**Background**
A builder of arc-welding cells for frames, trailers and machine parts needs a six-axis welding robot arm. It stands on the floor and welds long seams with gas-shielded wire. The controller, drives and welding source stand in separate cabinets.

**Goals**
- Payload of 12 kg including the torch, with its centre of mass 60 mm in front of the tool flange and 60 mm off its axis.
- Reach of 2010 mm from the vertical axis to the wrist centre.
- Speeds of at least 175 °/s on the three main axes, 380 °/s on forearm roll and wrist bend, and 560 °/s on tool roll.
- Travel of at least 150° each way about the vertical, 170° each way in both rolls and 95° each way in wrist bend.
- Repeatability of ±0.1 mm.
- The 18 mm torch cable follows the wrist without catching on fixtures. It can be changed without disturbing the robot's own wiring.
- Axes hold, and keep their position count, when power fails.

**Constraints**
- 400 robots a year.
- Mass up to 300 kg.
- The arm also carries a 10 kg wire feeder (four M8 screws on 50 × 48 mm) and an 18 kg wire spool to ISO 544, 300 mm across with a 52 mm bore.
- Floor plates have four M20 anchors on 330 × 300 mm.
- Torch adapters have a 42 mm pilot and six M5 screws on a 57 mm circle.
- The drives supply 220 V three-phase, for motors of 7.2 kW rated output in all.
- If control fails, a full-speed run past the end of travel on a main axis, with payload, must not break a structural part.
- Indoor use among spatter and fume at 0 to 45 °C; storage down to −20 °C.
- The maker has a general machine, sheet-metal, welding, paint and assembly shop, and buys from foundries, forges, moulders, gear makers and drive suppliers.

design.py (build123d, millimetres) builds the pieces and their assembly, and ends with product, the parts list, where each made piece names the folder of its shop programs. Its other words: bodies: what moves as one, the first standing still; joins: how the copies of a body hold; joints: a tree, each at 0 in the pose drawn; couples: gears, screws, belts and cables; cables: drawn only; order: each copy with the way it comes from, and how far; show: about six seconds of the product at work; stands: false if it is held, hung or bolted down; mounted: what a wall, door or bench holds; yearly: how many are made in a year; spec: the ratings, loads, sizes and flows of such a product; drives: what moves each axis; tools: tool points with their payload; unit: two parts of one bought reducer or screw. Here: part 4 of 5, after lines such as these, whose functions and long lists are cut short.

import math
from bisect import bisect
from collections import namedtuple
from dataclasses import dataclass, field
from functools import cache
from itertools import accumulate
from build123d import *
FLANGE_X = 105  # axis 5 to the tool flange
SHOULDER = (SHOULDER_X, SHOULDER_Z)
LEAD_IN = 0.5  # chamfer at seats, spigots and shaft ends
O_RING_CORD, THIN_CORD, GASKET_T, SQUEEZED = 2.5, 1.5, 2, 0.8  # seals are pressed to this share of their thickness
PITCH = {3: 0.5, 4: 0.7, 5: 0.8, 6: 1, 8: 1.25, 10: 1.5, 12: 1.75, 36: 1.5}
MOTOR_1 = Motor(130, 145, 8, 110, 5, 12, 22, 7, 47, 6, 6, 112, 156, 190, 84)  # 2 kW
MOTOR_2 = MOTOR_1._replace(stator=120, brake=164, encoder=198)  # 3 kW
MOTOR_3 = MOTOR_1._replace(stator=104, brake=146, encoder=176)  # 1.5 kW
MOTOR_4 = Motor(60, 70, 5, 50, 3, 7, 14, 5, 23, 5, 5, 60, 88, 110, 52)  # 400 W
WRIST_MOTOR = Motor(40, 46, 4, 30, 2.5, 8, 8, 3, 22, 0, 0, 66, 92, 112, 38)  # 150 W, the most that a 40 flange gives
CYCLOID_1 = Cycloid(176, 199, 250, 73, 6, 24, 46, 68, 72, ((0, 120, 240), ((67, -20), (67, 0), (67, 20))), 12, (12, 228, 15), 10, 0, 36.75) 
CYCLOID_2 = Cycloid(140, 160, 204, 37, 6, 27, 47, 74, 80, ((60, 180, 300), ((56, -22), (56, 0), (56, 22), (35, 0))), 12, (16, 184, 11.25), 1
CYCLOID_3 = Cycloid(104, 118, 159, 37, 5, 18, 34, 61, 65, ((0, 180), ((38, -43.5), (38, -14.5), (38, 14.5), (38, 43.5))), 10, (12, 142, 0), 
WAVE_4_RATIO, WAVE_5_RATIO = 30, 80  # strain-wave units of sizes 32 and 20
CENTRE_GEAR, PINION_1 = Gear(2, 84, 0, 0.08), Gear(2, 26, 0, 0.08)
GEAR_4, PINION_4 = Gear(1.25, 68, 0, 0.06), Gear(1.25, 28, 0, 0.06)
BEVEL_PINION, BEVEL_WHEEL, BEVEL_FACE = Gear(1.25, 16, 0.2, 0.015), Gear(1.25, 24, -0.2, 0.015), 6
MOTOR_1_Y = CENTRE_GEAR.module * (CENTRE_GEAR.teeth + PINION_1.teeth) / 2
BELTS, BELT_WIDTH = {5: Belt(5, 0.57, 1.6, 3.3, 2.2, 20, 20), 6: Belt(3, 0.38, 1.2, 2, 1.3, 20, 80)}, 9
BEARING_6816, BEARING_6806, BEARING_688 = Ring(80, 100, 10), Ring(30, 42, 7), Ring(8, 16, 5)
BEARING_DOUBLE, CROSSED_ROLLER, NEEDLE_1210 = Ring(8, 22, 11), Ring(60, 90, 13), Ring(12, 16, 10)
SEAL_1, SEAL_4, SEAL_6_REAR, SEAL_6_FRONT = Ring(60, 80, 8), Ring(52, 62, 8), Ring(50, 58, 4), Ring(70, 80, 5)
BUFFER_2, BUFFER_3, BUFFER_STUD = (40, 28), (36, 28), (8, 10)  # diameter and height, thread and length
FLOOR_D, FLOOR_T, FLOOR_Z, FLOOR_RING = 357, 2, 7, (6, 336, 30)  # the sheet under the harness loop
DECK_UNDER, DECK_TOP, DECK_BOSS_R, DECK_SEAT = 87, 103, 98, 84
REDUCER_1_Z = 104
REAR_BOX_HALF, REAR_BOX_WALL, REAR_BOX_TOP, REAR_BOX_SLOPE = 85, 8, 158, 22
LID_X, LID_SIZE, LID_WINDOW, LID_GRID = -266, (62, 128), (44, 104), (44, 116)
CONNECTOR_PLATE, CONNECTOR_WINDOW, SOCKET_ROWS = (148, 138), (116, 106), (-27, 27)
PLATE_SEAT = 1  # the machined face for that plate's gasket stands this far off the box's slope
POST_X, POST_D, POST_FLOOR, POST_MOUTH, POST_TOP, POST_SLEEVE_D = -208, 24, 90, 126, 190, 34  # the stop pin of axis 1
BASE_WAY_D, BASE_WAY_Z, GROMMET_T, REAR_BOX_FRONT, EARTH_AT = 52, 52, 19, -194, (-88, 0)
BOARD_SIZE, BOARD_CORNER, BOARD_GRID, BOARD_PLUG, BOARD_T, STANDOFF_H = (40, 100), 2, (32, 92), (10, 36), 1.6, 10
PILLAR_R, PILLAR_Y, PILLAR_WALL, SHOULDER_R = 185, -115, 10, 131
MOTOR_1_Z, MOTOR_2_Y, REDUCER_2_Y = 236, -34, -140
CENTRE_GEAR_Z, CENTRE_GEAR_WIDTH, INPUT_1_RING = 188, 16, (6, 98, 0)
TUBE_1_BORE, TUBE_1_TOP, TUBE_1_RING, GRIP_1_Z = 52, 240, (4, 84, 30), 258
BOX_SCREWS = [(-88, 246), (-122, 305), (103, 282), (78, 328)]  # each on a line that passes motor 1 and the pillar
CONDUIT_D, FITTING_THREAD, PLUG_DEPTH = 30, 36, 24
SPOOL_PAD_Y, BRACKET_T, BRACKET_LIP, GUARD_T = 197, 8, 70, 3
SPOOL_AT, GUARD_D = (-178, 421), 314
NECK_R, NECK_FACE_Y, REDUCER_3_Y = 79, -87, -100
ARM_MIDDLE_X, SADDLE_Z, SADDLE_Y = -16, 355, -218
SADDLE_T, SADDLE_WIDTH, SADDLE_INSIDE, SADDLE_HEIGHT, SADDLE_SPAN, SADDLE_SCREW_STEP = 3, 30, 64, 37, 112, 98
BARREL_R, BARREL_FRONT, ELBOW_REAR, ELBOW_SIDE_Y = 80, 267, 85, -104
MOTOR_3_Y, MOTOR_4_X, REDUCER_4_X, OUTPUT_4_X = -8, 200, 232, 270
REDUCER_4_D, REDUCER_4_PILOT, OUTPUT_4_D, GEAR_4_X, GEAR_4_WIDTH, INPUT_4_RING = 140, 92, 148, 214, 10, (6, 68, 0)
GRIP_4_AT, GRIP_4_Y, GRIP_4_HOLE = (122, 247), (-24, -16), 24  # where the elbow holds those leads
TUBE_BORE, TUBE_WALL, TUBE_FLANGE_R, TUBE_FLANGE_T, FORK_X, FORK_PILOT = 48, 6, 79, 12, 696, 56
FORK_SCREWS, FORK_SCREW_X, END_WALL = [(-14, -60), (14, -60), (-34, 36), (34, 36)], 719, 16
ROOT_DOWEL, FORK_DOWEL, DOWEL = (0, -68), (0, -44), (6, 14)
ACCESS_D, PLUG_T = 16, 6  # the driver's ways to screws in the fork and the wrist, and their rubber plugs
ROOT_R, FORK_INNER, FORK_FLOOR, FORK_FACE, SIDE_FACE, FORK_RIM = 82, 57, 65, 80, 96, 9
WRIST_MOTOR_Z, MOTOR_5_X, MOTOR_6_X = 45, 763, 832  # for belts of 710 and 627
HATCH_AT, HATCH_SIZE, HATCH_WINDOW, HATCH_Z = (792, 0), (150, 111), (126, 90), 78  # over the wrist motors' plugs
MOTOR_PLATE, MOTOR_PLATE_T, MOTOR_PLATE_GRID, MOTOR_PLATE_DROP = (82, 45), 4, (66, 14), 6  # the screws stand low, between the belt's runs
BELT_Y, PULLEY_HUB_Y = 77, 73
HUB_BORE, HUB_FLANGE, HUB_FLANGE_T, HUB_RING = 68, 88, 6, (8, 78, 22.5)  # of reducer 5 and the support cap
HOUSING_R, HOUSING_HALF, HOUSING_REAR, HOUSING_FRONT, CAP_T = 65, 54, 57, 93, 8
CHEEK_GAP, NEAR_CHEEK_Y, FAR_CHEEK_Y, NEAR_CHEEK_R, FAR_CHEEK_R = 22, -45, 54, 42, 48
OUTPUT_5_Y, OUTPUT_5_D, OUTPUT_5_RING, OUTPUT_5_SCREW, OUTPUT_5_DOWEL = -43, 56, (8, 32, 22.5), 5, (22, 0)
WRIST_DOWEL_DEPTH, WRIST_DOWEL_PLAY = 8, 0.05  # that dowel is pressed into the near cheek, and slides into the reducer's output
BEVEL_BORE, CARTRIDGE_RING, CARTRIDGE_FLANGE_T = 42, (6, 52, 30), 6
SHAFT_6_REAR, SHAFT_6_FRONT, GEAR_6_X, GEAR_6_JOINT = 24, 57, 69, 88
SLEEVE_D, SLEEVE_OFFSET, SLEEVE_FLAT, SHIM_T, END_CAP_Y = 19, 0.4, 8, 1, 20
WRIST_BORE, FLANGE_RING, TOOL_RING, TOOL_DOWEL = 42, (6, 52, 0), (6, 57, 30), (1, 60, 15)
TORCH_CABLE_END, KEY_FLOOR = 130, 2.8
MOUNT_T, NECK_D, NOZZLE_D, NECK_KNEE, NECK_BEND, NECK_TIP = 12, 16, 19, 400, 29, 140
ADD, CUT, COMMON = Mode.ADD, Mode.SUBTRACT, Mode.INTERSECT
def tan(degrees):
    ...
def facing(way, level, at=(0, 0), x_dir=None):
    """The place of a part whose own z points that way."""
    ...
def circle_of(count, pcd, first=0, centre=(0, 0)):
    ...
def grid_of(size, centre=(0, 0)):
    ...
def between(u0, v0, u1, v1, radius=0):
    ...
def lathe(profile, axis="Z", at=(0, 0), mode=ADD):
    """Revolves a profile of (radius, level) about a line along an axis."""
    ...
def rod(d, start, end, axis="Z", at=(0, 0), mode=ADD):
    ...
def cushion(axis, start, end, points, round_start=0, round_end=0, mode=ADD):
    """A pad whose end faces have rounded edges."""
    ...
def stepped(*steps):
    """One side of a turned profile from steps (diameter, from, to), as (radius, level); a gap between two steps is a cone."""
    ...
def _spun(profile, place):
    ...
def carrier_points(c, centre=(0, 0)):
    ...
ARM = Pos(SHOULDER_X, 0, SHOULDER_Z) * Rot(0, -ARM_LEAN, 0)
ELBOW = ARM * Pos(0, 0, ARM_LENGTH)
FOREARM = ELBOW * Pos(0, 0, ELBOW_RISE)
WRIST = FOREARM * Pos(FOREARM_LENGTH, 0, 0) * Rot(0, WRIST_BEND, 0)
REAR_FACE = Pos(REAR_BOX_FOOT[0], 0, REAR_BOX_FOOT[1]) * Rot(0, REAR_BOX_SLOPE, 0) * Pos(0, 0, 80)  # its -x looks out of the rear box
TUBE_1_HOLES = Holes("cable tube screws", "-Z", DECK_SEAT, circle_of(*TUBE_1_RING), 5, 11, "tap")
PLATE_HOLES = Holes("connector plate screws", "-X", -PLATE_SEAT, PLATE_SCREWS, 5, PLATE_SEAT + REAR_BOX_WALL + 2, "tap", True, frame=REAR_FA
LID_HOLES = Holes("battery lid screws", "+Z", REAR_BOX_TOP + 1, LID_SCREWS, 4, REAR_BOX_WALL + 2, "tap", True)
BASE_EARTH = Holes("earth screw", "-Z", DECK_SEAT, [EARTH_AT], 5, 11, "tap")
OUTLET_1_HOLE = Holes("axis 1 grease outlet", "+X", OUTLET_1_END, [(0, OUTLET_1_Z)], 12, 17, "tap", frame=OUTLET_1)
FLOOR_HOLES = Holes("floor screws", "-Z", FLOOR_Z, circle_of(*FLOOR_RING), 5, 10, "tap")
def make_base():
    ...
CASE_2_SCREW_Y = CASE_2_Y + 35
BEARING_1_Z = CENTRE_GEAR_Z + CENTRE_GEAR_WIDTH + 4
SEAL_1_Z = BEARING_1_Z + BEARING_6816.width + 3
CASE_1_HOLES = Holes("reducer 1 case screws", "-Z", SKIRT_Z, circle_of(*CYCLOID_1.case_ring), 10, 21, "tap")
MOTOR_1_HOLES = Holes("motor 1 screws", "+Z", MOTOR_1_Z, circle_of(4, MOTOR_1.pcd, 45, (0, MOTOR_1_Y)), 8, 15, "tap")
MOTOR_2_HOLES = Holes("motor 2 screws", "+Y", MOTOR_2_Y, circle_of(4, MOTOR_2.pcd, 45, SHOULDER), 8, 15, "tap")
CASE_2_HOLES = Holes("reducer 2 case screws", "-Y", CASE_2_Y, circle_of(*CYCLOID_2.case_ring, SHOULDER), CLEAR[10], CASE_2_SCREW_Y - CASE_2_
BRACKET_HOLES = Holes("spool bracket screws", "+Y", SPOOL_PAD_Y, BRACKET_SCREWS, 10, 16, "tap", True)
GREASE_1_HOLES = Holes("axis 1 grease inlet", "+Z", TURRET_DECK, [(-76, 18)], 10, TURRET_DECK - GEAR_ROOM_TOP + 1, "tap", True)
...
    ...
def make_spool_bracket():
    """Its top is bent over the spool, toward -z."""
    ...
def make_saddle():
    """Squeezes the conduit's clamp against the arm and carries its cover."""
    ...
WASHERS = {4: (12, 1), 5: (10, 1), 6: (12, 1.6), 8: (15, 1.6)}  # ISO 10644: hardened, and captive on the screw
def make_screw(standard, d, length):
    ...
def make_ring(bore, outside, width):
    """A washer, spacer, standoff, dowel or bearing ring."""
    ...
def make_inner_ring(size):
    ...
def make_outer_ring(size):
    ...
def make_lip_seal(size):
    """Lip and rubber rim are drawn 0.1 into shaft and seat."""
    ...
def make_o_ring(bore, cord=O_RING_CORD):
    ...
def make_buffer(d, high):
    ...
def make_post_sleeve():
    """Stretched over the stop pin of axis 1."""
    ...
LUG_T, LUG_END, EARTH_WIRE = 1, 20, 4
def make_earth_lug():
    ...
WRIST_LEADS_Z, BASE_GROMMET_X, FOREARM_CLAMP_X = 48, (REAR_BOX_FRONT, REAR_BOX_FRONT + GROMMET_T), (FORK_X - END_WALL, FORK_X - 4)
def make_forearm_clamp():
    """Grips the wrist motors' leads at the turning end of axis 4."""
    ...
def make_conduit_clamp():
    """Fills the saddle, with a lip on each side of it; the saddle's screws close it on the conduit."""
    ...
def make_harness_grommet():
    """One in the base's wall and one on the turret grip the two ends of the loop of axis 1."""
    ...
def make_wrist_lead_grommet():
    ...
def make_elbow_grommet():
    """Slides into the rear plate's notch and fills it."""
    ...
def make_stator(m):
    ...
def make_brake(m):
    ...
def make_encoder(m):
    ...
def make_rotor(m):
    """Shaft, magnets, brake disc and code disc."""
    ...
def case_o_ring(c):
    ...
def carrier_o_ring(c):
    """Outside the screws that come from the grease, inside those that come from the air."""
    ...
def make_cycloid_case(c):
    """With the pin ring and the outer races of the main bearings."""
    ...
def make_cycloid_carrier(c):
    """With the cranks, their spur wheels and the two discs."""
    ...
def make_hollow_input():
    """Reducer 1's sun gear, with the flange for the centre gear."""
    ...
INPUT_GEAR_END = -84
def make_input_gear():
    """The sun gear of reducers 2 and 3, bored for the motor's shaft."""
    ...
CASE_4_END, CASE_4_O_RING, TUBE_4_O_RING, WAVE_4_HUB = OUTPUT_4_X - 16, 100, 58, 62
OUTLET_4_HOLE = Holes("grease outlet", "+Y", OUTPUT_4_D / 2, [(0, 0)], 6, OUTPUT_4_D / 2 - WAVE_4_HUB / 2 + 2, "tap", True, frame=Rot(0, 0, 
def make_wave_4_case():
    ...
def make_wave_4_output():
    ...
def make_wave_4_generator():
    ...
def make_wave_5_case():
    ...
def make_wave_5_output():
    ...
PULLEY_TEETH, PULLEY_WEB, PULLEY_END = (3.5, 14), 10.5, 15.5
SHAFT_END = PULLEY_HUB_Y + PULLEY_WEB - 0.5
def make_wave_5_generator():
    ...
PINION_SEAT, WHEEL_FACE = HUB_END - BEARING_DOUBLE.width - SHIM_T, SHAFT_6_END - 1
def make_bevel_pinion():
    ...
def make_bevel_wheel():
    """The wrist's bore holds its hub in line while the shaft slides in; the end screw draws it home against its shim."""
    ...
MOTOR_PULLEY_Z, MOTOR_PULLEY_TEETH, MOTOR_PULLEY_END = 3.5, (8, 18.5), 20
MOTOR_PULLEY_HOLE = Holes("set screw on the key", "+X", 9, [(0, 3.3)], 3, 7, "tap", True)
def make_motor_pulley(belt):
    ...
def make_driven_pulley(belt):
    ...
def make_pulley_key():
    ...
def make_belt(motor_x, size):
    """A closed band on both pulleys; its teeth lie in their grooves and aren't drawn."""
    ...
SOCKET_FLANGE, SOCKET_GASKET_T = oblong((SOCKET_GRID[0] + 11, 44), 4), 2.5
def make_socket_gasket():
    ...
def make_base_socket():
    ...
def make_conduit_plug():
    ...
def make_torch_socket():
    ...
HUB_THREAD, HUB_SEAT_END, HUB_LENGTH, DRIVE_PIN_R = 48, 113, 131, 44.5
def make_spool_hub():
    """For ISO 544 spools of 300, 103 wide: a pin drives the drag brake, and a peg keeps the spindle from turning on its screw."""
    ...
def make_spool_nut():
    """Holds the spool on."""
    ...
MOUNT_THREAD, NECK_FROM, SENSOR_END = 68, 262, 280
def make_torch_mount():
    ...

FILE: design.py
def make_shock_sensor():
    """Sleeve, sprung housing with its bellows, and the clamp for the neck."""
    start = FLANGE_X + 4
    sleeve = [(36, start), (36, 132), (34, 133), (34, 140), (35, 141), (35, 160), (36.5, 161), (36.5, 167), (40, 180), (40, 192), (38.5, 193), (38.5, 196), (40, 197), (38, 208)]
    bellows = [(32, 210), (35, 214), (35, 217), (27, 220), (31, 224), (31, 227), (23, 230), (26, 234), (26, 238), (19, 241), (19, 244), (21, 245), (21, 272), (13, 273), (13, SENSOR_END)]
    inside = stepped((MOUNT_THREAD, start, FLANGE_X + MOUNT_T + 1), (32, FLANGE_X + MOUNT_T + 1, TORCH_CABLE_END))
    with BuildPart() as sensor:
        lathe([*sleeve, *bellows, (NECK_D / 2, SENSOR_END), (NECK_D / 2, NECK_FROM), (0, NECK_FROM), (0, TORCH_CABLE_END), *inside[::-1]])
        cushion("Z", 248, 270, between(-10, 14, 10, 28, 3), 1, 1)
    return sensor.part


def make_torch_neck():
    """Swan neck, gas nozzle and contact tip."""
    radius = 60
    straight = NECK_KNEE - radius * tan(NECK_BEND / 2)
    tip = Pos(0, 0, NECK_KNEE) * Rot(NECK_BEND, 0, 0)
    with BuildPart() as neck:
        rod(NECK_D, NECK_FROM, straight)
        revolve(Face(Wire.make_circle(NECK_D / 2, Plane.XY.offset(straight))), Axis((0, -radius, straight), (1, 0, 0)), NECK_BEND)
        nozzle = [(0, NECK_KNEE - straight), *stepped((NECK_D, NECK_KNEE - straight, NECK_TIP - 96), (NOZZLE_D, NECK_TIP - 94, NECK_TIP)), (0, NECK_TIP)]
        add(_spun(nozzle, tip))
        add(_spun([(3, NECK_TIP - 20), (7, NECK_TIP - 20), (7, NECK_TIP), (3, NECK_TIP)], tip), mode=CUT)
        add(_spun(between(0, NECK_TIP, 3, NECK_TIP + 4), tip))
    return neck.part


# ================================================================ where the pieces stand
HERE = Location()


def along(frame, way, level=0, at=(0, 0), x_dir=None):
    return frame * facing(way, level, at, x_dir)


def on_ring(place, level, points, down=False):
    """Places of screws that bear at a level of a part's own z; down: their heads are below."""
    return [place * facing("-Z" if down else "+Z", level, p) for p in points]


def in_frame(frame, holes, lift=0):
    return [frame * place for place in holes.places(lift)]


def half_pitch(gear):
    return Rot(0, 0, 180 / gear.teeth)


REDUCER_1 = Pos(0, 0, REDUCER_1_Z)
CASE_2, CARRIER_2 = facing("+Y", REDUCER_2_Y, SHOULDER), along(ARM, "+Y", REDUCER_2_Y)
REDUCER_3 = along(ELBOW, "+Y", REDUCER_3_Y)
INPUT_1 = Rot(0, 0, 90)
CENTRE_GEAR_AT = INPUT_1 * Pos(0, 0, CENTRE_GEAR_Z)
ON_AXIS_4, ON_AXIS_6 = along(FOREARM, "+X"), along(WRIST, "+X")
GEAR_4_AT = along(FOREARM, "-X", GEAR_4_X + GEAR_4_WIDTH)
NEAR_HUB, FAR_HUB, FAR_CHEEK = along(FOREARM, "-Y", 0, AXIS_5), along(FOREARM, "+Y", 0, AXIS_5), along(WRIST, "+Y")
NEAR_CHEEK = along(WRIST, "-Y")
SHAFT_6 = along(WRIST, "+X", 0, SHAFT_6_AT)
STATOR = {1: facing("+Z", MOTOR_1_Z, (0, MOTOR_1_Y), (-1, 0, 0)), 2: facing("+Y", MOTOR_2_Y, SHOULDER, (-1, 0, 0)), 3: along(ELBOW, "+Y", MOTOR_3_Y, x_dir=(0, 0, -1)),
          4: along(ELBOW, "-X", MOTOR_4_X, MOTOR_4_AT, (0, 0, 1)), 5: along(FOREARM, "+Y", -FORK_FLOOR, (MOTOR_5_X, WRIST_MOTOR_Z), (0, 0, 1)),
          6: along(FOREARM, "-Y", FORK_FLOOR, (MOTOR_6_X, WRIST_MOTOR_Z), (0, 0, 1))}
ROTOR = {**STATOR, 1: STATOR[1] * Rot(0, 0, 90) * half_pitch(PINION_1), 4: STATOR[4] * half_pitch(PINION_4)}
MOTORS = {1: MOTOR_1, 2: MOTOR_2, 3: MOTOR_3, 4: MOTOR_4, 5: WRIST_MOTOR, 6: WRIST_MOTOR}
MOTOR_PULLEY_AT = {k: ROTOR[k] * facing("-Z", -MOTOR_PULLEY_Z) for k in (5, 6)}
PULLEY_AT = {5: NEAR_HUB * Pos(0, 0, PULLEY_HUB_Y), 6: FAR_CHEEK * Pos(0, 0, PULLEY_HUB_Y)}
GASKET_AT = along(REAR_FACE, "-X", -PLATE_SEAT)
PLATE_AT = GASKET_AT * Pos(0, 0, SQUEEZED * GASKET_T)
SOCKETS_AT = [PLATE_AT * Pos(0, -row, CONNECTOR_BLANK.thickness + SQUEEZED * SOCKET_GASKET_T) for row in SOCKET_ROWS]  # power below, encoders above
LID_GASKET_AT = Pos(LID_X, 0, REAR_BOX_TOP + 1)
LID_AT = LID_GASKET_AT * Pos(0, 0, SQUEEZED * GASKET_T)
LUGS_AT = [BASE_EARTH.places()[0], TURRET_EARTH.places()[0] * Rot(0, 0, 100),  # each with its barrel toward its -x
           ELBOW * ELBOW_EARTH.places()[0] * Rot(0, 0, -15), FOREARM * FORK_EARTH.places()[0],
           BOX_EARTH.places()[0] * Rot(0, 0, 180), ELBOW * COVER_EARTH.places()[0] * Rot(0, 0, -90)]
BOARD_AT = LID_AT * facing("-Z", LID_BLANK.thickness - STANDOFF_H)
BRACKET_AT = facing("-Y", SPOOL_PAD_Y + BRACKET_T)
GUARD_AT = facing("-Y", SPOOL_PAD_Y + BRACKET_T + GUARD_T, SPOOL_AT)
SADDLE_AT = along(ARM, "-Y", SADDLE_Y, (ARM_MIDDLE_X, SADDLE_Z))
REAR_PLATE_AT = along(ELBOW, "+X", ELBOW_REAR - REAR_BLANK.thickness)
TORCH_SOCKET_AT = along(ELBOW, "-X", BUSH_FROM, AXIS_4) * Rot(0, 0, 180)
HUB_AT = facing("+Y", SPOOL_PAD_Y + BRACKET_T + GUARD_T, SPOOL_AT)
BUFFERS_AT = [holes.places()[0] for holes in BUFFER_2_HOLES] + [ARM * holes.places()[0] for holes in BUFFER_3_HOLES]
PLUGS_AT = [*on_ring(ON_AXIS_4, BAY_END, FORK_SCREWS[2:]), SHAFT_6 * facing("-Z", 2 + PLUG_T - FAR_CHEEK_R)]
CAP, BUTTON, SET, WASHERED = "ISO4762", "ISO7380", "ISO4026", "ISO10644"

# name: (standard, thread, length, places). All go in with thread locker, which also seals those in through holes, but the earth screws have toothed lugs.
# Those on reducers are of class 12.9, tightened as 8.8 where they bear on aluminium.
# The wrist's gears are greased for life, and its flat joints and the covers' rims get liquid gasket.
SCREWS = {
    "Tube screw": (CAP, 5, 14, TUBE_1_HOLES.places(6)),
    "Floor screw": (BUTTON, 5, 10, FLOOR_HOLES.places(FLOOR_T)),
    "Earth screw": (CAP, 5, 10, [place * Pos(0, 0, LUG_T) for place in LUGS_AT]),
    "Carrier 1 screw": (CAP, 12, 40, on_ring(HERE, DECK_SEAT, carrier_points(CYCLOID_1), True)),
    "Axis 1 drain plug": (SET, 12, 12, OUTLET_1_HOLE.places(-1)),
    "Connector plate screw": (BUTTON, 5, 12, PLATE_HOLES.places(SQUEEZED * GASKET_T + CONNECTOR_BLANK.thickness)),
    "Socket screw": (CAP, 4, 10, in_frame(PLATE_AT, SOCKET_HOLES, 4 + SQUEEZED * SOCKET_GASKET_T)),
    "Lid screw": (BUTTON, 4, 10, LID_HOLES.places(SQUEEZED * GASKET_T + LID_BLANK.thickness)),
    "Board screw": (CAP, 3, 6, on_ring(BOARD_AT, BOARD_T, grid_of(BOARD_GRID))),
    "Case 1 screw": (CAP, 10, 40, CASE_1_HOLES.places(CYCLOID_1.flange_to - CYCLOID_1.flange_from)),
    "Centre gear screw": (CAP, 6, 16, in_frame(CENTRE_GEAR_AT, CENTRE_GEAR_HOLES)),
    "Motor 1 screw": (CAP, 8, 25, MOTOR_1_HOLES.places(MOTOR_1.plate)),
    "Pinion 1 screw": (CAP, 6, 20, on_ring(ROTOR[1], PINION_1_TEETH[0] - 3, [(0, 0)], True)),
    "Axis 1 grease plug": (SET, 10, 10, GREASE_1_HOLES.places()),
    "Axis 2 grease plug": (SET, 8, 10, INLET_2_HOLE.places(-5)),
    "Cable box screw": (CAP, 5, 20, [facing("+Y", PILLAR_Y + PILLAR_WALL, p) for p in BOX_SCREWS]),
    "Bracket screw": (CAP, 10, 20, BRACKET_HOLES.places(BRACKET_T)),
    "Guard screw": (CAP, 6, 10, on_ring(GUARD_AT, 0, GUARD_POINTS, True)),
    "Spool hub screw": (CAP, 12, 35, [facing("-Y", SPOOL_PAD_Y, SPOOL_AT)]),
    "Case 2 screw": (CAP, 10, 50, [facing("+Y", CASE_2_SCREW_Y, p) for p in CASE_2_HOLES.points]),
    "Motor 2 screw": (CAP, 8, 25, MOTOR_2_HOLES.places(MOTOR_2.plate)),
    "Input gear 2 screw": (CAP, 6, 50, on_ring(ROTOR[2], INPUT_GEAR_END, [(0, 0)], True)),
    "Carrier 2 screw": (CAP, 12, 80, in_frame(ARM, CARRIER_2_HOLES, CYCLOID_2.head_seat)),
    "Carrier 3 screw": (CAP, 10, 65, in_frame(ARM, CARRIER_3_HOLES, CYCLOID_3.head_seat)),
    "Arm grease plug": (SET, 10, 10, in_frame(ARM, GREASE_2_HOLE) + in_frame(ARM, GREASE_3_HOLE)),
    "Saddle screw": (BUTTON, 5, 10, in_frame(ARM, SADDLE_HOLES, SADDLE_T)),
    "Conduit cover screw": (BUTTON, 3, 8, in_frame(ARM, CONDUIT_COVER_HOLES)),
    "Case 3 screw": (CAP, 8, 40, in_frame(ELBOW, CASE_3_HOLES)),
    "Motor 3 screw": (CAP, 8, 25, in_frame(ELBOW, MOTOR_3_HOLES, MOTOR_3.plate)),
    "Input gear 3 screw": (CAP, 6, 50, on_ring(ROTOR[3], INPUT_GEAR_END, [(0, 0)], True)),
    "Case 4 screw": (WASHERED, 5, 40, [along(ELBOW, "-X", CASE_4_SCREW_X, p) for p in CASE_4_POINTS]),
    "Gear 4 screw": (CAP, 3, 12, in_frame(GEAR_4_AT, GEAR_4_HOLES)),
    "Motor 4 screw": (CAP, 5, 14, in_frame(ELBOW, MOTOR_4_HOLES, MOTOR_4.plate)),
    "Pinion 4 screw": (BUTTON, 5, 12, on_ring(ROTOR[4], PINION_4_TEETH[0] - 2.5, [(0, 0)], True)),
    "Axis 3 grease plug": (SET, 8, 10, in_frame(ELBOW, INLET_3_HOLE, -2)),
    "Axis 4 grease plug": (SET, 8, 10, in_frame(ELBOW, GREASE_4_HOLES)),
    "Axis 4 drain plug": (SET, 6, 6, in_frame(ON_AXIS_4, OUTLET_4_HOLE, -0.5)),
    "Rear plate screw": (BUTTON, 4, 12, in_frame(ELBOW, REAR_PLATE_HOLES, REAR_BLANK.thickness)),
    "Torch socket screw": (CAP, 4, 12, on_ring(TORCH_SOCKET_AT, 4, circle_of(*TORCH_SOCKET_RING))),
    "Elbow cover screw": (CAP, 5, 20, in_frame(ELBOW, ELBOW_COVER_FIXING)),
    "Forearm screw": (WASHERED, 6, 25, on_ring(ON_AXIS_4, ROOT_SCREW_X, TUBE_POINTS)),

    "Fork screw": (WASHERED, 8, 40, on_ring(ON_AXIS_4, FORK_SCREW_X, FORK_SCREWS)),
    "Hatch screw": (BUTTON, 4, 8, in_frame(FOREARM, HATCH_HOLES, HATCH_BLANK.thickness)),
    "Case 5 screw": (CAP, 4, 14, in_frame(FOREARM, NEAR_MEMBER[6], HUB_FLANGE_T)),
    "Support cap screw": (CAP, 4, 14, in_frame(FOREARM, FAR_MEMBER[6], HUB_FLANGE_T)),
    "Motor 5 screw": (CAP, 4, 10, on_ring(STATOR[5], -MOTOR_PLATE_T, WRIST_MOTOR_POINTS, True)),
    "Motor 6 screw": (CAP, 4, 10, on_ring(STATOR[6], -MOTOR_PLATE_T, WRIST_MOTOR_POINTS, True)),
    "Plate 5 screw": (CAP, 4, 12, in_frame(FOREARM, NEAR_MEMBER[5], MOTOR_PLATE_T)),
    "Plate 6 screw": (CAP, 4, 12, in_frame(FOREARM, FAR_MEMBER[5], MOTOR_PLATE_T)),
    "Pulley set screw": (SET, 3, 4, [along(MOTOR_PULLEY_AT[k], "+X", KEYS[WRIST_MOTOR.shaft][1] - KEY_AIR + 4, MOTOR_PULLEY_HOLE.points[0]) for k in (5, 6)]),
    "Pulley screw": (WASHERED, 4, 10, [PULLEY_AT[k] * Pos(0, 0, PULLEY_WEB) for k in (5, 6)]),
    "Right cover screw": (BUTTON, 4, 16, in_frame(FOREARM, side_cover_cuts(-1)[1])),
    "Left cover screw": (BUTTON, 4, 16, in_frame(FOREARM, side_cover_cuts(1)[1])),
    "Cheek screw": (CAP, OUTPUT_5_SCREW, 20, in_frame(WRIST, CHEEK_HOLES)),
    "Cartridge screw": (CAP, 3, 12, in_frame(WRIST, CARTRIDGE_HOLES, CARTRIDGE_FLANGE_T)),
    "Bevel wheel screw": (WASHERED, 4, 10, on_ring(SHAFT_6, WHEEL_FACE, [(0, 0)], True)),
    "Sleeve set screw": (SET, 4, 6, [along(WRIST, "+Z", SLEEVE_OFFSET + SLEEVE_FLAT + 6, p) for p in SLEEVE_SCREW_HOLES.points]),
    "Wrist cap screw": (CAP, 4, 12, in_frame(ON_AXIS_6 * Pos(0, 0, HOUSING_FRONT), CAP_FIXING)),
    "Flange screw": (CAP, 4, 20, in_frame(ON_AXIS_6, FLANGE_FIXING)),
    "Torch mount screw": (CAP, 5, 12, in_frame(ON_AXIS_6, TOOL_HOLES, 6)),
}


def screws(name):
    *size, places = SCREWS[name]
    return [place * make_screw(*size) for place in places]


if __name__ == "__main__":
    assembly = Compound(children=[
        HERE * make_base(),  # Base-1
        HERE * make_cable_tube_1(),  # Base cable tube-1
        Pos(0, 0, (TUBE_1_GROOVE[1] + TUBE_1_GROOVE[2]) / 2) * make_o_ring(TUBE_1_GROOVE[0]),  # Tube O-ring-1
        facing("+X", BASE_GROMMET_X[0], (0, BASE_WAY_Z)) * make_harness_grommet(),  # Harness grommet-1
        Pos(0, 0, GRIP_1_Z) * Rot(0, 0, 90) * make_harness_grommet(),  # Harness grommet-2
        *[place * make_earth_lug() for place in LUGS_AT],  # Earth lug
        Pos(POST_X, 0, 0) * make_stop_pin(),  # Stop pin-1
        Pos(POST_X, 0, 0) * make_post_sleeve(),  # Base buffer-1
        Pos(POST_X, 0, REAR_BOX_TOP) * make_stop_pin_apron(),  # Stop pin apron-1
        Pos(0, 0, FLOOR_Z - FLOOR_T) * make_base_floor(),  # Base floor-1
        GASKET_AT * make_connector_gasket(),  # Connector gasket-1
        PLATE_AT * make_connector_plate(),  # Connector plate-1
        *[place * Pos(0, 0, -SQUEEZED * SOCKET_GASKET_T) * make_socket_gasket() for place in SOCKETS_AT],  # Socket gasket
        SOCKETS_AT[0] * make_base_socket(),  # Power socket-1
        SOCKETS_AT[1] * make_base_socket(),  # Encoder socket-1
        LID_GASKET_AT * make_lid_gasket(),  # Lid gasket-1
        LID_AT * make_battery_lid(),  # Battery lid-1
        *[place * make_ring(3, 4.2, STANDOFF_H) for place in on_ring(LID_AT, LID_BLANK.thickness, grid_of(BOARD_GRID), True)],  # Standoff
        BOARD_AT * make_battery_board(),  # Battery board-1
        # axis 1
        REDUCER_1 * make_cycloid_carrier(CYCLOID_1),  # Reducer 1 carrier-1
        REDUCER_1 * make_cycloid_case(CYCLOID_1),  # Reducer 1 case-1
        INPUT_1 * make_hollow_input(),  # Reducer 1 input-1
        REDUCER_1 * Pos(0, 0, 0.75) * make_o_ring(carrier_o_ring(CYCLOID_1)),  # Carrier 1 O-ring-1
        REDUCER_1 * Pos(0, 0, CYCLOID_1.flange_to - 0.75) * make_o_ring(case_o_ring(CYCLOID_1)),  # Case 1 O-ring-1
        CENTRE_GEAR_AT * make_centre_gear(),  # Centre gear-1
        Pos(0, 0, BEARING_1_Z) * make_inner_ring(BEARING_6816),  # Centre bearing inner ring-1
        Pos(0, 0, BEARING_1_Z) * make_outer_ring(BEARING_6816),  # Centre bearing outer ring-1
        facing("-Z", SEAL_1_Z + SEAL_1.width) * make_lip_seal(SEAL_1),  # Axis 1 seal-1
        HERE * make_turret(),  # Turret-1
        STATOR[1] * make_stator(MOTOR_1),  # Motor 1 stator-1
        STATOR[1] * make_brake(MOTOR_1),  # Motor 1 brake-1
        STATOR[1] * make_encoder(MOTOR_1),  # Motor 1 encoder-1
        ROTOR[1] * make_rotor(MOTOR_1),  # Motor 1 rotor-1
        *[STATOR[k] * Pos(0, 0, -SQUEEZED * O_RING_CORD / 2) * make_o_ring(MOTOR_1.spigot) for k in (1, 2, 3)],  # Motor O-ring
        ROTOR[1] * make_pinion_1(),  # Axis 1 pinion-1
        ROTOR[1] * Pos(0, 0, PINION_1_TEETH[0] - 3) * make_ring(6.6, 28, 3),  # Pinion 1 washer-1
        HERE * make_cable_box(),  # Cable box-1
        LOWER_FITTING * make_conduit_plug(),  # Conduit plug-1
        BRACKET_AT * make_spool_bracket(),  # Spool bracket-1
        GUARD_AT * make_spool_guard(),  # Spool guard-1
        HUB_AT * make_spool_hub(),  # Spool hub-1
        HUB_AT * make_spool_nut(),  # Spool nut-1
        *[place * make_buffer(*BUFFER_2) for place in BUFFERS_AT[:2]],  # Axis 2 buffer
        # axis 2
        CASE_2 * make_cycloid_case(CYCLOID_2),  # Reducer 2 case-1
        CARRIER_2 * make_cycloid_carrier(CYCLOID_2),  # Reducer 2 carrier-1
        ROTOR[2] * make_input_gear(),  # Reducer 2 input-1
        CARRIER_2 * Pos(0, 0, 0.75) * make_o_ring(carrier_o_ring(CYCLOID_2)),  # Carrier 2 O-ring-1
        CASE_2 * Pos(0, 0, CYCLOID_2.flange_to - 0.75) * make_o_ring(case_o_ring(CYCLOID_2)),  # Case 2 O-ring-1
        STATOR[2] * make_stator(MOTOR_2),  # Motor 2 stator-1
        STATOR[2] * make_brake(MOTOR_2),  # Motor 2 brake-1
        STATOR[2] * make_encoder(MOTOR_2),  # Motor 2 encoder-1
        ROTOR[2] * make_rotor(MOTOR_2),  # Motor 2 rotor-1
        ARM * make_lower_arm(),  # Lower arm-1
        SADDLE_AT * make_saddle(),  # Conduit saddle-1
        SADDLE_AT * make_conduit_clamp(),  # Conduit clamp-1
        ARM * make_conduit_cover(),  # Conduit cover-1
        # axis 3
        REDUCER_3 * make_cycloid_case(CYCLOID_3),  # Reducer 3 case-1
        REDUCER_3 * make_cycloid_carrier(CYCLOID_3),  # Reducer 3 carrier-1
        ROTOR[3] * make_input_gear(),  # Reducer 3 input-1
        REDUCER_3 * Pos(0, 0, 0.75) * make_o_ring(carrier_o_ring(CYCLOID_3)),  # Carrier 3 O-ring-1
        REDUCER_3 * Pos(0, 0, CYCLOID_3.flange_to - 0.75) * make_o_ring(case_o_ring(CYCLOID_3)),  # Case 3 O-ring-1
        STATOR[3] * make_stator(MOTOR_3),  # Motor 3 stator-1
        STATOR[3] * make_brake(MOTOR_3),  # Motor 3 brake-1
        STATOR[3] * make_encoder(MOTOR_3),  # Motor 3 encoder-1
        ROTOR[3] * make_rotor(MOTOR_3),  # Motor 3 rotor-1
        ELBOW * make_elbow(),  # Elbow housing-1
        ELBOW * make_elbow_cover(),  # Elbow cover-1
        ELBOW * UPPER_FITTING * make_conduit_plug(),  # Conduit plug-2
        *[place * make_buffer(*BUFFER_3) for place in BUFFERS_AT[2:]],  # Axis 3 buffer
        REAR_PLATE_AT * make_elbow_rear_plate(),  # Elbow rear plate-1
        REAR_PLATE_AT * make_elbow_grommet(),  # Elbow grommet-1
        along(ELBOW, "+Y", 0, GRIP_4_AT) * make_wrist_lead_grommet(),  # Wrist lead grommet-1
        ON_AXIS_4 * make_guide_bush(),  # Guide bush-1
        TORCH_SOCKET_AT * make_torch_socket(),  # Torch cable socket-1
        # axis 4
        STATOR[4] * make_stator(MOTOR_4),  # Motor 4 stator-1
        STATOR[4] * make_brake(MOTOR_4),  # Motor 4 brake-1
        STATOR[4] * make_encoder(MOTOR_4),  # Motor 4 encoder-1
        ROTOR[4] * make_rotor(MOTOR_4),  # Motor 4 rotor-1
        STATOR[4] * Pos(0, 0, -SQUEEZED * THIN_CORD / 2) * make_o_ring(MOTOR_4.spigot, THIN_CORD),  # Motor 4 O-ring-1
        ROTOR[4] * make_pinion_4(),  # Axis 4 pinion-1
        ROTOR[4] * Pos(0, 0, PINION_4_TEETH[0] - 2.5) * make_ring(5.3, 18, 2.5),  # Pinion 4 washer-1
        GEAR_4_AT * make_gear_4(),  # Axis 4 gear-1
        ON_AXIS_4 * make_wave_4_case(),  # Reducer 4 case-1
        ON_AXIS_4 * make_wave_4_output(),  # Reducer 4 output-1
        ON_AXIS_4 * make_wave_4_generator(),  # Reducer 4 wave generator-1
        ON_AXIS_4 * Pos(0, 0, REDUCER_4_X + 0.75) * make_o_ring(CASE_4_O_RING),  # Case 4 O-ring-1
        ON_AXIS_4 * Pos(0, 0, OUTPUT_4_X - 4.75) * make_o_ring(TUBE_4_O_RING),  # Output 4 O-ring-1
        ON_AXIS_4 * Pos(0, 0, SEAL_4_X) * make_lip_seal(SEAL_4),  # Axis 4 seal-1
        ON_AXIS_4 * make_cable_tube_4(),  # Elbow cable tube-1
        ON_AXIS_4 * make_lead_sleeve(),  # Lead sleeve-1
        FOREARM * make_forearm_tube(),  # Forearm tube-1
        FOREARM * make_forearm_clamp(),  # Forearm clamp-1
        FOREARM * make_fork(),  # Fork-1
        *[ON_AXIS_4 * Pos(*at, x - DOWEL[1] / 2) * make_ring(0, *DOWEL) for at, x in ((ROOT_DOWEL, OUTPUT_4_X), (FORK_DOWEL, FORK_X))],  # Forearm dowel
        FOREARM * make_torch_guide(),  # Torch guide-1
        *[place * make_ring(0, ACCESS_D + 0.4, PLUG_T) for place in PLUGS_AT],  # Access plug
        FOREARM * Pos(0, 0, HATCH_Z) * make_motor_hatch(),  # Motor hatch-1
        FOREARM * make_right_cover(),  # Right cover-1
        FOREARM * make_left_cover(),  # Left cover-1
        # axes 5 and 6: motors and belts
        STATOR[5] * make_stator(WRIST_MOTOR),  # Motor 5 stator-1
        STATOR[5] * make_brake(WRIST_MOTOR),  # Motor 5 brake-1
        STATOR[5] * make_encoder(WRIST_MOTOR),  # Motor 5 encoder-1
        ROTOR[5] * make_rotor(WRIST_MOTOR),  # Motor 5 rotor-1
        STATOR[6] * make_stator(WRIST_MOTOR),  # Motor 6 stator-1
        STATOR[6] * make_brake(WRIST_MOTOR),  # Motor 6 brake-1
        STATOR[6] * make_encoder(WRIST_MOTOR),  # Motor 6 encoder-1
        ROTOR[6] * make_rotor(WRIST_MOTOR),  # Motor 6 rotor-1
        *[STATOR[k] * Pos(0, 0, -MOTOR_PLATE_T) * Rot(0, 0, 90) * make_motor_plate() for k in (5, 6)],  # Motor plate
        MOTOR_PULLEY_AT[5] * make_motor_pulley(BELTS[5]),  # Motor 5 pulley-1
        MOTOR_PULLEY_AT[6] * make_motor_pulley(BELTS[6]),  # Motor 6 pulley-1
        PULLEY_AT[5] * make_driven_pulley(BELTS[5]),  # Axis 5 pulley-1
        PULLEY_AT[6] * make_driven_pulley(BELTS[6]),  # Axis 6 pulley-1
        FOREARM * Pos(0, -BELT_Y - BELT_WIDTH, 0) * make_belt(MOTOR_5_X, BELTS[5]),  # Axis 5 belt-1
        FOREARM * Pos(0, BELT_Y, 0) * make_belt(MOTOR_6_X, BELTS[6]),  # Axis 6 belt-1
        # axis 5
        NEAR_HUB * make_wave_5_case(),  # Reducer 5 case-1
        NEAR_CHEEK * make_wave_5_output(),  # Reducer 5 output-1
        NEAR_CHEEK * Pos(*OUTPUT_5_DOWEL, -OUTPUT_5_Y - WRIST_DOWEL_DEPTH) * make_ring(0, *DOWEL),  # Wrist dowel-1
        NEAR_HUB * make_wave_5_generator(),  # Reducer 5 wave generator-1
        FAR_HUB * make_support_cap(),  # Support cap-1
        FAR_HUB * Pos(0, 0, SUPPORT_Y) * make_inner_ring(BEARING_6806),  # Support bearing inner ring-1
        FAR_HUB * Pos(0, 0, SUPPORT_Y) * make_outer_ring(BEARING_6806),  # Support bearing outer ring-1
        WRIST * make_wrist_body(),  # Wrist body-1
        FAR_CHEEK * make_cartridge(),  # Bevel cartridge-1
        FAR_CHEEK * Pos(0, 0, END_CAP_Y) * make_ring(0, BEVEL_BORE + 0.2, 4),  # End cap-1
        # axis 6
        FAR_CHEEK * make_bevel_pinion(),  # Bevel pinion-1
        FAR_CHEEK * Pos(0, 0, HUB_END - BEARING_DOUBLE.width) * make_inner_ring(BEARING_DOUBLE),  # Bevel bearing inner ring-1
        FAR_CHEEK * Pos(0, 0, HUB_END - BEARING_DOUBLE.width) * make_outer_ring(BEARING_DOUBLE),  # Bevel bearing outer ring-1
        FAR_CHEEK * Pos(0, 0, HUB_END) * make_ring(8.05, 13, PULLEY_HUB_Y - HUB_END),  # Pulley spacer-1
        FAR_CHEEK * make_pulley_key(),  # Pulley key-1
        SHAFT_6 * make_bevel_wheel(),  # Bevel wheel-1
        SHAFT_6 * make_pinion_shaft(),  # Pinion shaft-1
        SHAFT_6 * Pos(0, 0, SHAFT_6_REAR) * make_inner_ring(BEARING_688),  # Shaft bearing inner ring-1
        SHAFT_6 * Pos(0, 0, SHAFT_6_REAR) * make_outer_ring(BEARING_688),  # Shaft bearing outer ring-1
        SHAFT_6 * Pos(0, 0, SHAFT_6_FRONT) * make_ring(NEEDLE_1210.bore + NEEDLE_PLAY, NEEDLE_1210.outside + CUP_OVERSIZE, NEEDLE_1210.width),  # Needle bearing-1
        SHAFT_6 * Pos(0, SLEEVE_OFFSET, 0) * make_eccentric_sleeve(),  # Eccentric sleeve-1
        *[place * make_ring(8.05, 11, SHIM_T) for place in (SHAFT_6 * Pos(0, 0, SHAFT_6_REAR - SHIM_T), FAR_CHEEK * Pos(0, 0, PINION_SEAT))],  # Bevel shim
        ON_AXIS_6 * Pos(0, 0, GEAR_6_X - 2 - SEAL_6_REAR.width) * make_lip_seal(SEAL_6_REAR),  # Axis 6 rear seal-1
        ON_AXIS_6 * Rot(0, 0, 180) * make_gear_6(),  # Axis 6 gear-1
        ON_AXIS_6 * make_wrist_liner(),  # Wrist liner-1
        ON_AXIS_6 * Pos(0, 0, ROLLER_X) * make_inner_ring(CROSSED_ROLLER),  # Crossed roller inner ring-1
        ON_AXIS_6 * Pos(0, 0, ROLLER_X) * make_outer_ring(CROSSED_ROLLER),  # Crossed roller outer ring-1
        ON_AXIS_6 * Pos(0, 0, HOUSING_FRONT) * make_wrist_cap(),  # Wrist cap-1
        ON_AXIS_6 * facing("-Z", HOUSING_FRONT + CAP_T - LEAD_IN) * make_lip_seal(SEAL_6_FRONT),  # Axis 6 front seal-1
        ON_AXIS_6 * make_tool_flange(),  # Tool flange-1
        on_ring(ON_AXIS_6, FLANGE_X - 6, circle_of(*TOOL_DOWEL))[0] * make_ring(0, 5, 10),  # Tool dowel-1
        ON_AXIS_6 * make_torch_mount(),  # Torch mount-1
        ON_AXIS_6 * make_shock_sensor(),  # Shock sensor-1
        ON_AXIS_6 * make_torch_neck(),  # Torch neck-1
        # screws
        *screws("Tube screw"),  # Tube screw
        *screws("Floor screw"),  # Floor screw
        *screws("Earth screw"),  # Earth screw
        *screws("Carrier 1 screw"),  # Carrier 1 screw
        *screws("Axis 1 drain plug"),  # Axis 1 drain plug
        *screws("Connector plate screw"),  # Connector plate screw
        *screws("Socket screw"),  # Socket screw
        *screws("Lid screw"),  # Lid screw
        *screws("Board screw"),  # Board screw
        *screws("Case 1 screw"),  # Case 1 screw
        *screws("Centre gear screw"),  # Centre gear screw
        *screws("Motor 1 screw"),  # Motor 1 screw
        *screws("Pinion 1 screw"),  # Pinion 1 screw
        *screws("Axis 1 grease plug"),  # Axis 1 grease plug
        *screws("Axis 2 grease plug"),  # Axis 2 grease plug
        *screws("Cable box screw"),  # Cable box screw
        *screws("Bracket screw"),  # Bracket screw
        *screws("Guard screw"),  # Guard screw
        *screws("Spool hub screw"),  # Spool hub screw
        *screws("Case 2 screw"),  # Case 2 screw
        *screws("Motor 2 screw"),  # Motor 2 screw
        *screws("Input gear 2 screw"),  # Input gear 2 screw
        *screws("Carrier 2 screw"),  # Carrier 2 screw
        *screws("Carrier 3 screw"),  # Carrier 3 screw
        *screws("Arm grease plug"),  # Arm grease plug
        *screws("Saddle screw"),  # Saddle screw
        *screws("Conduit cover screw"),  # Conduit cover screw
        *screws("Case 3 screw"),  # Case 3 screw
        *screws("Motor 3 screw"),  # Motor 3 screw
        *screws("Input gear 3 screw"),  # Input gear 3 screw
        *screws("Case 4 screw"),  # Case 4 screw
        *screws("Gear 4 screw"),  # Gear 4 screw
        *screws("Motor 4 screw"),  # Motor 4 screw
        *screws("Pinion 4 screw"),  # Pinion 4 screw
        *screws("Axis 3 grease plug"),  # Axis 3 grease plug
        *screws("Axis 4 grease plug"),  # Axis 4 grease plug
        *screws("Axis 4 drain plug"),  # Axis 4 drain plug
        *screws("Rear plate screw"),  # Rear plate screw
        *screws("Torch socket screw"),  # Torch socket screw
        *screws("Elbow cover screw"),  # Elbow cover screw
        *screws("Forearm screw"),  # Forearm screw
        *screws("Fork screw"),  # Fork screw
        *screws("Hatch screw"),  # Hatch screw
        *screws("Case 5 screw"),  # Case 5 screw
        *screws("Support cap screw"),  # Support cap screw
        *screws("Motor 5 screw"),  # Motor 5 screw
        *screws("Motor 6 screw"),  # Motor 6 screw
        *screws("Plate 5 screw"),  # Plate 5 screw
        *screws("Plate 6 screw"),  # Plate 6 screw
        *screws("Pulley set screw"),  # Pulley set screw
        *screws("Pulley screw"),  # Pulley screw
        *screws("Right cover screw"),  # Right cover screw
        *screws("Left cover screw"),  # Left cover screw
        *screws("Cheek screw"),  # Cheek screw
        *screws("Cartridge screw"),  # Cartridge screw
        *screws("Bevel wheel screw"),  # Bevel wheel screw
        *screws("Sleeve set screw"),  # Sleeve set screw
        *screws("Wrist cap screw"),  # Wrist cap screw
        *screws("Flange screw"),  # Flange screw
        *screws("Torch mount screw"),  # Torch mount screw
    ])


# ================================================================ the product
WHITE, GREY, DARK = "#f4f4f4 paint", "#5f6e7c paint", "#3b3b3d paint"
IRON, CAST_ALUMINIUM, ALUMINIUM, GEAR_STEEL, SHAFT_STEEL, SHEET_STEEL = "ductile iron", "aluminium A356", "aluminium 6061-T6", "case-hardening steel 16MnCr5", "steel C45", "mild steel S235"
MADE = {
    "Base": (IRON, GREY), "Turret": (IRON, WHITE), "Lower arm": (IRON, WHITE),
    **dict.fromkeys(["Cable box", "Conduit cover", "Elbow housing", "Elbow cover", "Forearm tube", "Fork", "Right cover", "Left cover", "Wrist body"], (CAST_ALUMINIUM, WHITE)),
    **dict.fromkeys(["Centre gear", "Axis 1 pinion", "Axis 4 gear", "Axis 4 pinion", "Axis 6 gear", "Pinion shaft"], (GEAR_STEEL, "steel")),
    **dict.fromkeys(["Base cable tube", "Elbow cable tube", "Bevel cartridge", "Support cap", "Eccentric sleeve", "Tool flange"], (SHAFT_STEEL, "blackened steel")),
    "Stop pin": ("structural steel S355", "blackened steel"), "Torch guide": (ALUMINIUM, "aluminium"), "Motor hatch": (SHEET_STEEL, WHITE),
    "Wrist cap": (ALUMINIUM, WHITE), "Connector plate": (SHEET_STEEL, GREY), "Battery lid": (SHEET_STEEL, GREY), "Elbow rear plate": (SHEET_STEEL, WHITE),
    "Spool bracket": (SHEET_STEEL, DARK), "Spool guard": (SHEET_STEEL, DARK), "Conduit saddle": (SHEET_STEEL, "zinc steel"), "Motor plate": (SHEET_STEEL, "zinc steel"),
    "Connector gasket": ("rubber EPDM", "black rubber"), "Battery board": ("FR4", "green plastic"),
    "Lid gasket": ("rubber EPDM", "black rubber"), "Wrist liner": ("PA6", "black plastic"),
    "Lead sleeve": ("acetal (POM)", "black plastic"), "Guide bush": ("acetal (POM)", "black plastic"), "Base floor": (SHEET_STEEL, GREY), "Stop pin apron": ("rubber EPDM", "black rubber"),
}


def thread(d, points, start, end, male=False, pitch=None):
    return [{"male": male, "d": d, "pitch": pitch or PITCH[d], "from": [*p, start], "to": [*p, end]} for p in points]


def side_thread(holes, length):
    """The thread of a single hole that doesn't run along its piece's z."""
    start, end = ([round(v, 3) for v in holes.places(lift)[0].position] for lift in (0, -length))
    return [{"male": False, "d": holes.d, "pitch": PITCH[holes.d], "from": start, "to": end}]


def bought(name, grams, finish="steel", material="steel", threads=()):
    return {"bought": name, "grams": grams, "finish": finish, "material": material, **({"threads": threads} if threads else {})}


def servo(k, name, stator, rotor, brake, encoder):
    m, name = MOTORS[k], f"AC servo motor {name}, 220 V, with keyed shaft, oil seal, 24 V brake and 23-bit multi-turn encoder"
    return {f"Motor {k} stator": bought(name, stator, "#161616 paint", threads=thread(m.screw, WRIST_MOTOR_POINTS, 0, m.plate) if m is WRIST_MOTOR else ()),
            f"Motor {k} rotor": bought(name, rotor, threads=thread(m.end_screw, CENTRE, -m.tip, 3 * m.end_screw - m.tip) if m.end_screw else ()),
            f"Motor {k} brake": bought(name, brake, "#161616 paint"), f"Motor {k} encoder": bought(name, encoder, "#161616 plastic", "aluminium")}


def cycloid(k, c, name, case, carrier, sun):
    name = f"cycloidal reducer {name}, ratio {c.ratio}, {'through-bolt type, ' if c.head_seat else ''}with angular ball main bearings and oil seal"
    return {f"Reducer {k} case": bought(name, case, threads=thread(c.case_screw, circle_of(*c.case_ring), c.flange_to, c.flange_from) if c.head_seat else ()),
            f"Reducer {k} carrier": bought(name, carrier, threads=() if c.head_seat else thread(c.carrier_screw, carrier_points(c), 0, 26)),
            f"Reducer {k} input": bought(name, sun, threads=() if c.head_seat else thread(6, circle_of(*INPUT_1_RING), CENTRE_GEAR_Z, CENTRE_GEAR_Z - 10)),
            f"Carrier {k} O-ring": {"bought": f"ORING {carrier_o_ring(c)}x{O_RING_CORD}"}, f"Case {k} O-ring": {"bought": f"ORING {case_o_ring(c)}x{O_RING_CORD}"}}


def bearing(piece, name, grams):
    return {f"{piece} inner ring": bought(name, 0.4 * grams), f"{piece} outer ring": bought(name, 0.6 * grams)}


def seal(size, grams):
    return bought(f"rotary lip seal {size.bore} x {size.outside} x {size.width}", grams, "black rubber", "rubber NBR")


def pulley(belt, teeth, grams, threads=()):
    return bought(f"toothed pulley HTD {teeth}-{belt.pitch}M-{BELT_WIDTH}, hard anodised, flanged, bore 8 with keyway", grams, "aluminium", "aluminium", threads)

def fastener(name, standard, d, length, _):
    if standard == WASHERED:
        volume = make_screw(standard, d, length).volume
        return bought(f"socket screw M{d}x{length} with captive washer, ISO 10644", round(0.00785 * volume, 1), "zinc steel", threads=thread(d, CENTRE, 0, WASHERS[d][1] - length, True))
    return {"bought": f"{standard} M{d}x{length}", **({"finish": "zinc steel"} if standard == BUTTON or name in ("Elbow cover screw", "Wrist cap screw") else {})}


CENTRE = [(0, 0)]
WAVE_4 = f"large-bore strain wave reducer, size 32, ratio {WAVE_4_RATIO}, 54 N m, with crossed roller bearing"
WAVE_5 = f"flat strain wave reducer, size 20, ratio {WAVE_5_RATIO}, 24 N m, with crossed roller bearing"
SHAFT_END_THREAD = thread(4, CENTRE, SHAFT_END, SHAFT_END - 11)
BOUGHT = {
    **servo(1, "2 kW 6.4 N m", 5200, 1700, 1500, 400), **servo(2, "3 kW 9.5 N m", 6800, 2200, 1600, 400), **servo(3, "1.5 kW 4.8 N m", 4300, 1300, 1400, 400),
    **servo(4, "400 W 1.27 N m", 850, 280, 400, 100), **servo(5, "150 W 0.48 N m", 460, 150, 220, 60), **servo(6, "150 W 0.48 N m", 460, 150, 220, 60),
    **cycloid(1, CYCLOID_1, "100C, hollow, 980 N m", 7500, 11000, 1100), **cycloid(2, CYCLOID_2, "125N, 1225 N m", 4800, 8700, 400), **cycloid(3, CYCLOID_3, "42N, 412 N m", 2200, 3700, 400),
    "Reducer 4 case": bought(WAVE_4, 1200, threads=thread(5, CASE_4_RING, REDUCER_4_X, REDUCER_4_X + 12)),
    "Reducer 4 output": bought(WAVE_4, 1900, WHITE, threads=thread(6, TUBE_POINTS, OUTPUT_4_X, CASE_4_END + 1) + side_thread(OUTLET_4_HOLE, 10)),
    "Reducer 4 wave generator": bought(WAVE_4, 350, threads=thread(3, circle_of(*INPUT_4_RING), GEAR_4_X + GEAR_4_WIDTH, GEAR_4_X + GEAR_4_WIDTH + 7)),
    "Reducer 5 case": bought(WAVE_5, 420, WHITE), "Reducer 5 output": bought(WAVE_5, 280, threads=thread(OUTPUT_5_SCREW, circle_of(*OUTPUT_5_RING), -OUTPUT_5_Y, 9.5 - OUTPUT_5_Y)),
    "Reducer 5 wave generator": bought(WAVE_5, 50, threads=SHAFT_END_THREAD),
    **bearing("Centre bearing", "ball bearing 6816, 80 x 100 x 10", 150), **bearing("Support bearing", "ball bearing 6806-2RS, 30 x 42 x 7", 25),
    **bearing("Bevel bearing", "double-row angular ball bearing 30/8-2RS, 8 x 22 x 11", 20), **bearing("Shaft bearing", "ball bearing 688-2RS C3, 8 x 16 x 5", 4),
    **bearing("Crossed roller", "crossed roller bearing 6013, 60 x 90 x 13", 300), "Needle bearing": bought("drawn cup needle roller bearing HK1210, 12 x 16 x 10", 4.6),
    "Axis 1 seal": seal(SEAL_1, 25), "Axis 4 seal": seal(SEAL_4, 10), "Axis 6 rear seal": seal(SEAL_6_REAR, 5), "Axis 6 front seal": seal(SEAL_6_FRONT, 10),
    "Tube O-ring": {"bought": f"ORING {TUBE_1_GROOVE[0]}x{O_RING_CORD}"}, "End cap": bought("rubber-covered end cap 42 x 4", 8, "black rubber", "rubber NBR"),
    "Motor O-ring": {"bought": f"ORING {MOTOR_1.spigot}x{O_RING_CORD}"}, "Motor 4 O-ring": {"bought": f"ORING {MOTOR_4.spigot}x{THIN_CORD}"},
    "Case 4 O-ring": {"bought": f"ORING {CASE_4_O_RING}x{O_RING_CORD}"}, "Output 4 O-ring": {"bought": f"ORING {TUBE_4_O_RING}x{O_RING_CORD}"},
    # The bevel pair is no stock item: a gear maker cuts and laps it to these sizes
    "Bevel pinion": bought(f"hardened and lapped bevel pinion on its shaft, module {BEVEL_PINION.module}, {BEVEL_PINION.teeth} teeth", 20, threads=SHAFT_END_THREAD),
    "Bevel wheel": bought(f"hardened and lapped bevel gear, module {BEVEL_WHEEL.module}, {BEVEL_WHEEL.teeth} teeth, bore 8 with flat", 22),
    "Bevel shim": bought("ground shim ring 8 x 11, picked from 0.8 to 1.2 in steps of 0.01", 0.3),
    **{f"Motor {k} pulley": pulley(BELTS[k], BELTS[k].motor_teeth, grams, side_thread(MOTOR_PULLEY_HOLE, 4)) for k, grams in ((5, 28), (6, 10))},
    **{f"Axis {k} pulley": pulley(BELTS[k], BELTS[k].driven_teeth, grams) for k, grams in ((5, 21), (6, 140))},
    "Axis 5 belt": bought("toothed belt HTD 710-5M-9", 25, "black rubber", "rubber CR"), "Axis 6 belt": bought("toothed belt HTD 627-3M-9", 14, "black rubber", "rubber CR"),
    "Pinion 1 washer": bought("shaft end washer 6.6 x 28 x 3", 14), "Pinion 4 washer": bought("shaft end washer 5.3 x 18 x 2.5", 4.5),
    **{f"{link} dowel": {"bought": f"ISO2338 {DOWEL[0]}x{DOWEL[1]}"} for link in ("Forearm", "Wrist")},
    "Access plug": bought(f"rubber blanking plug {ACCESS_D} x {PLUG_T}", 2, "black rubber", "rubber NBR"),
    "Pulley spacer": bought("spacer ring 8 x 13 x 2", 1), "Pulley key": bought("parallel key DIN 6885 B 2 x 2 x 8", 0.25), "Tool dowel": {"bought": "ISO2338 5x10"},
    # Grommets and clamps are sold blank and punched for their leads; their slits aren't drawn
    **{piece: bought(f"split multi-cable grommet and cord grip {size}", grams, "black rubber", "rubber EPDM")
       for piece, size, grams in (("Harness grommet", "52, with lips", 50), ("Elbow grommet", "24, slide-in", 8), ("Wrist lead grommet", "24, with lips", 6), ("Forearm clamp", "48 x 26", 17))},
    "Conduit clamp": bought(f"split rubber clamp insert {SADDLE_INSIDE} x {SADDLE_HEIGHT}, with lips, for conduit {CONDUIT_D}", 70, "black rubber", "rubber EPDM"),
    "Standoff": {"bought": f"STANDOFF M3x{STANDOFF_H}"}, "Earth lug": bought("toothed earth ring terminal M5, 4 mm2", 2, "tin", "copper"),
    "Base buffer": bought("polyurethane buffer sleeve 23 x 34 x 30", 17, "black plastic", "TPU"),
    **{f"Axis {k} buffer": bought(f"polyurethane stop buffer {d} x {high}, 95 Shore A, on a steel plate with M8 stud", grams, "white plastic", "TPU", thread(BUFFER_STUD[0], CENTRE, 0, -BUFFER_STUD[1], True))
       for k, (d, high), grams in ((2, BUFFER_2, 62), (3, BUFFER_3, 51))},
    "Power socket": bought("modular heavy-duty panel connector 16 B, 500 V, 12 poles 40 A, 12 poles 10 A and leading earth", 280, "aluminium", "aluminium"),
    "Encoder socket": bought("heavy-duty panel connector 16 B, 72 poles and leading earth, 250 V 10 A", 240, "aluminium", "aluminium"),
    "Socket gasket": bought("flange gasket for housing 16 B", 5, "black rubber", "rubber NBR"),
    # A conduit plug's wired insert clips into its shell from inside, so the harness is made up on the bench and the covers come off without it.
    "Conduit plug": bought("keyed hybrid bulkhead connector M36 for conduit, metal shell, 250 V, leading earth for 4 mm2, 3 poles 30 A, 9 poles 10 A and 30 signal poles", 130,
                           "#161616 paint", "aluminium", thread(FITTING_THREAD, CENTRE, 0, -9, True)),
    "Torch cable socket": bought("central torch connector, 350 A, with wire, gas and sensor contacts", 220, "black plastic", "brass"),
    "Spool hub": bought("wire spool hub 50 with steel spindle, drag brake and drive pin", 450, "black plastic", "PA6-GF30",
                        thread(12, CENTRE, 0, 28) + thread(HUB_THREAD, CENTRE, HUB_LENGTH, HUB_SEAT_END, True, 3)),
    "Spool nut": bought("retaining nut M48 x 3 for the spool hub", 45, "black plastic", "PA6-GF30", thread(HUB_THREAD, CENTRE, HUB_SEAT_END, HUB_LENGTH, pitch=3)),
    "Torch mount": bought("torch adapter flange", 110, "#1c1c1c plastic", "aluminium", thread(MOUNT_THREAD, CENTRE, FLANGE_X + MOUNT_T, FLANGE_X + 4, True, 1.5)),
    "Shock sensor": bought("insulated torch holder with collision switch, 24 V", 1100, "#1c1c1c plastic", "aluminium",
                           thread(MOUNT_THREAD, CENTRE, FLANGE_X + 4, FLANGE_X + MOUNT_T + 1, pitch=1.5) + thread(NECK_D, CENTRE, SENSOR_END, NECK_FROM, pitch=1)),
    "Torch neck": bought("MIG torch neck 350 A, air-cooled", 480, "#242424 plastic", "copper", thread(NECK_D, CENTRE, NECK_FROM, SENSOR_END, True, 1)),
    **{name: fastener(name, *screw) for name, screw in SCREWS.items()},
}


def copies(*names):
    """The copies of these pieces: all screws of a name, else the first or the one that is numbered."""
    return [copy for name in names for copy in ([name] if name[-2] == "-" else [f"{name}-{k + 1}" for k in range(len(SCREWS[name][3]) if name in SCREWS else 1)])]


def fixed(k):
    return [f"Motor {k} {part}" for part in ("stator", "brake", "encoder")]


def point(place, x=0, y=0, z=0):
    return [round(v, 3) for v in (place * Pos(x, y, z)).position]


def way(place, x=0, y=0, z=1):
    return [round(v, 6) for v in ((place * Pos(x, y, z)).position - place.position).normalized()]


def hinge(name, on, moves, place, level=0, limits=None):
    return {"name": name, "type": "hinge", "on": on, "moves": moves, "at": point(place, z=level), "axis": way(place), **({"range": limits} if limits else {})}


def put(names, place, travel, *direction):
    """A step of assembly: these pieces come from that direction of a place, its z if none is given."""
    names = [names] if isinstance(names, str) else names
    return {"put": names if names[0][0] == "@" else copies(*names), "from": way(place, *direction), "travel": travel}


def drive_in(name):
    """Screws of one name, all along the axis of the first."""
    *_, length, places = SCREWS[name]
    return put(name, places[0], length + 30)


def earth_point(k):
    return [put(f"Earth {part}-{k}", LUGS_AT[k - 1], 25) for part in ("lug", "screw")]


def group(name, first, *steps):
    return {"group": name, "steps": [{"put": copies(*([first] if isinstance(first, str) else first))}, *steps]}


def rings(name, k=1):
    return [f"{name} inner ring-{k}", f"{name} outer ring-{k}"]


def motor(k):
    return [*fixed(k), f"Motor {k} rotor"]


def belt_drive(k, hub):
    """With the motor slid in, the belt is hung on its pulley; the driven pulley, which has no inner flange, slides into the loop; then the motor is drawn back and locked."""
    return [put(f"@motor {k}", STATOR[k], 140, *DOWN), {"put": [f"Axis {k} belt-1"], "in_place": "wound"}, put(f"Axis {k} pulley", hub, 20), put(f"Pulley screw-{k - 4}", hub, 20),
            drive_in(f"Plate {k} screw")]


def lead(d, *stops, finish="black rubber"):
    """A cable through stops (body, frame, point, direction)."""
    return {"d": d, "finish": finish, "through": [[body, point(frame, *at), way(frame, *on)] for body, frame, at, on in stops]}


def run(body, frame, *stops):
    return [(body, frame, at, on) for at, on in stops]
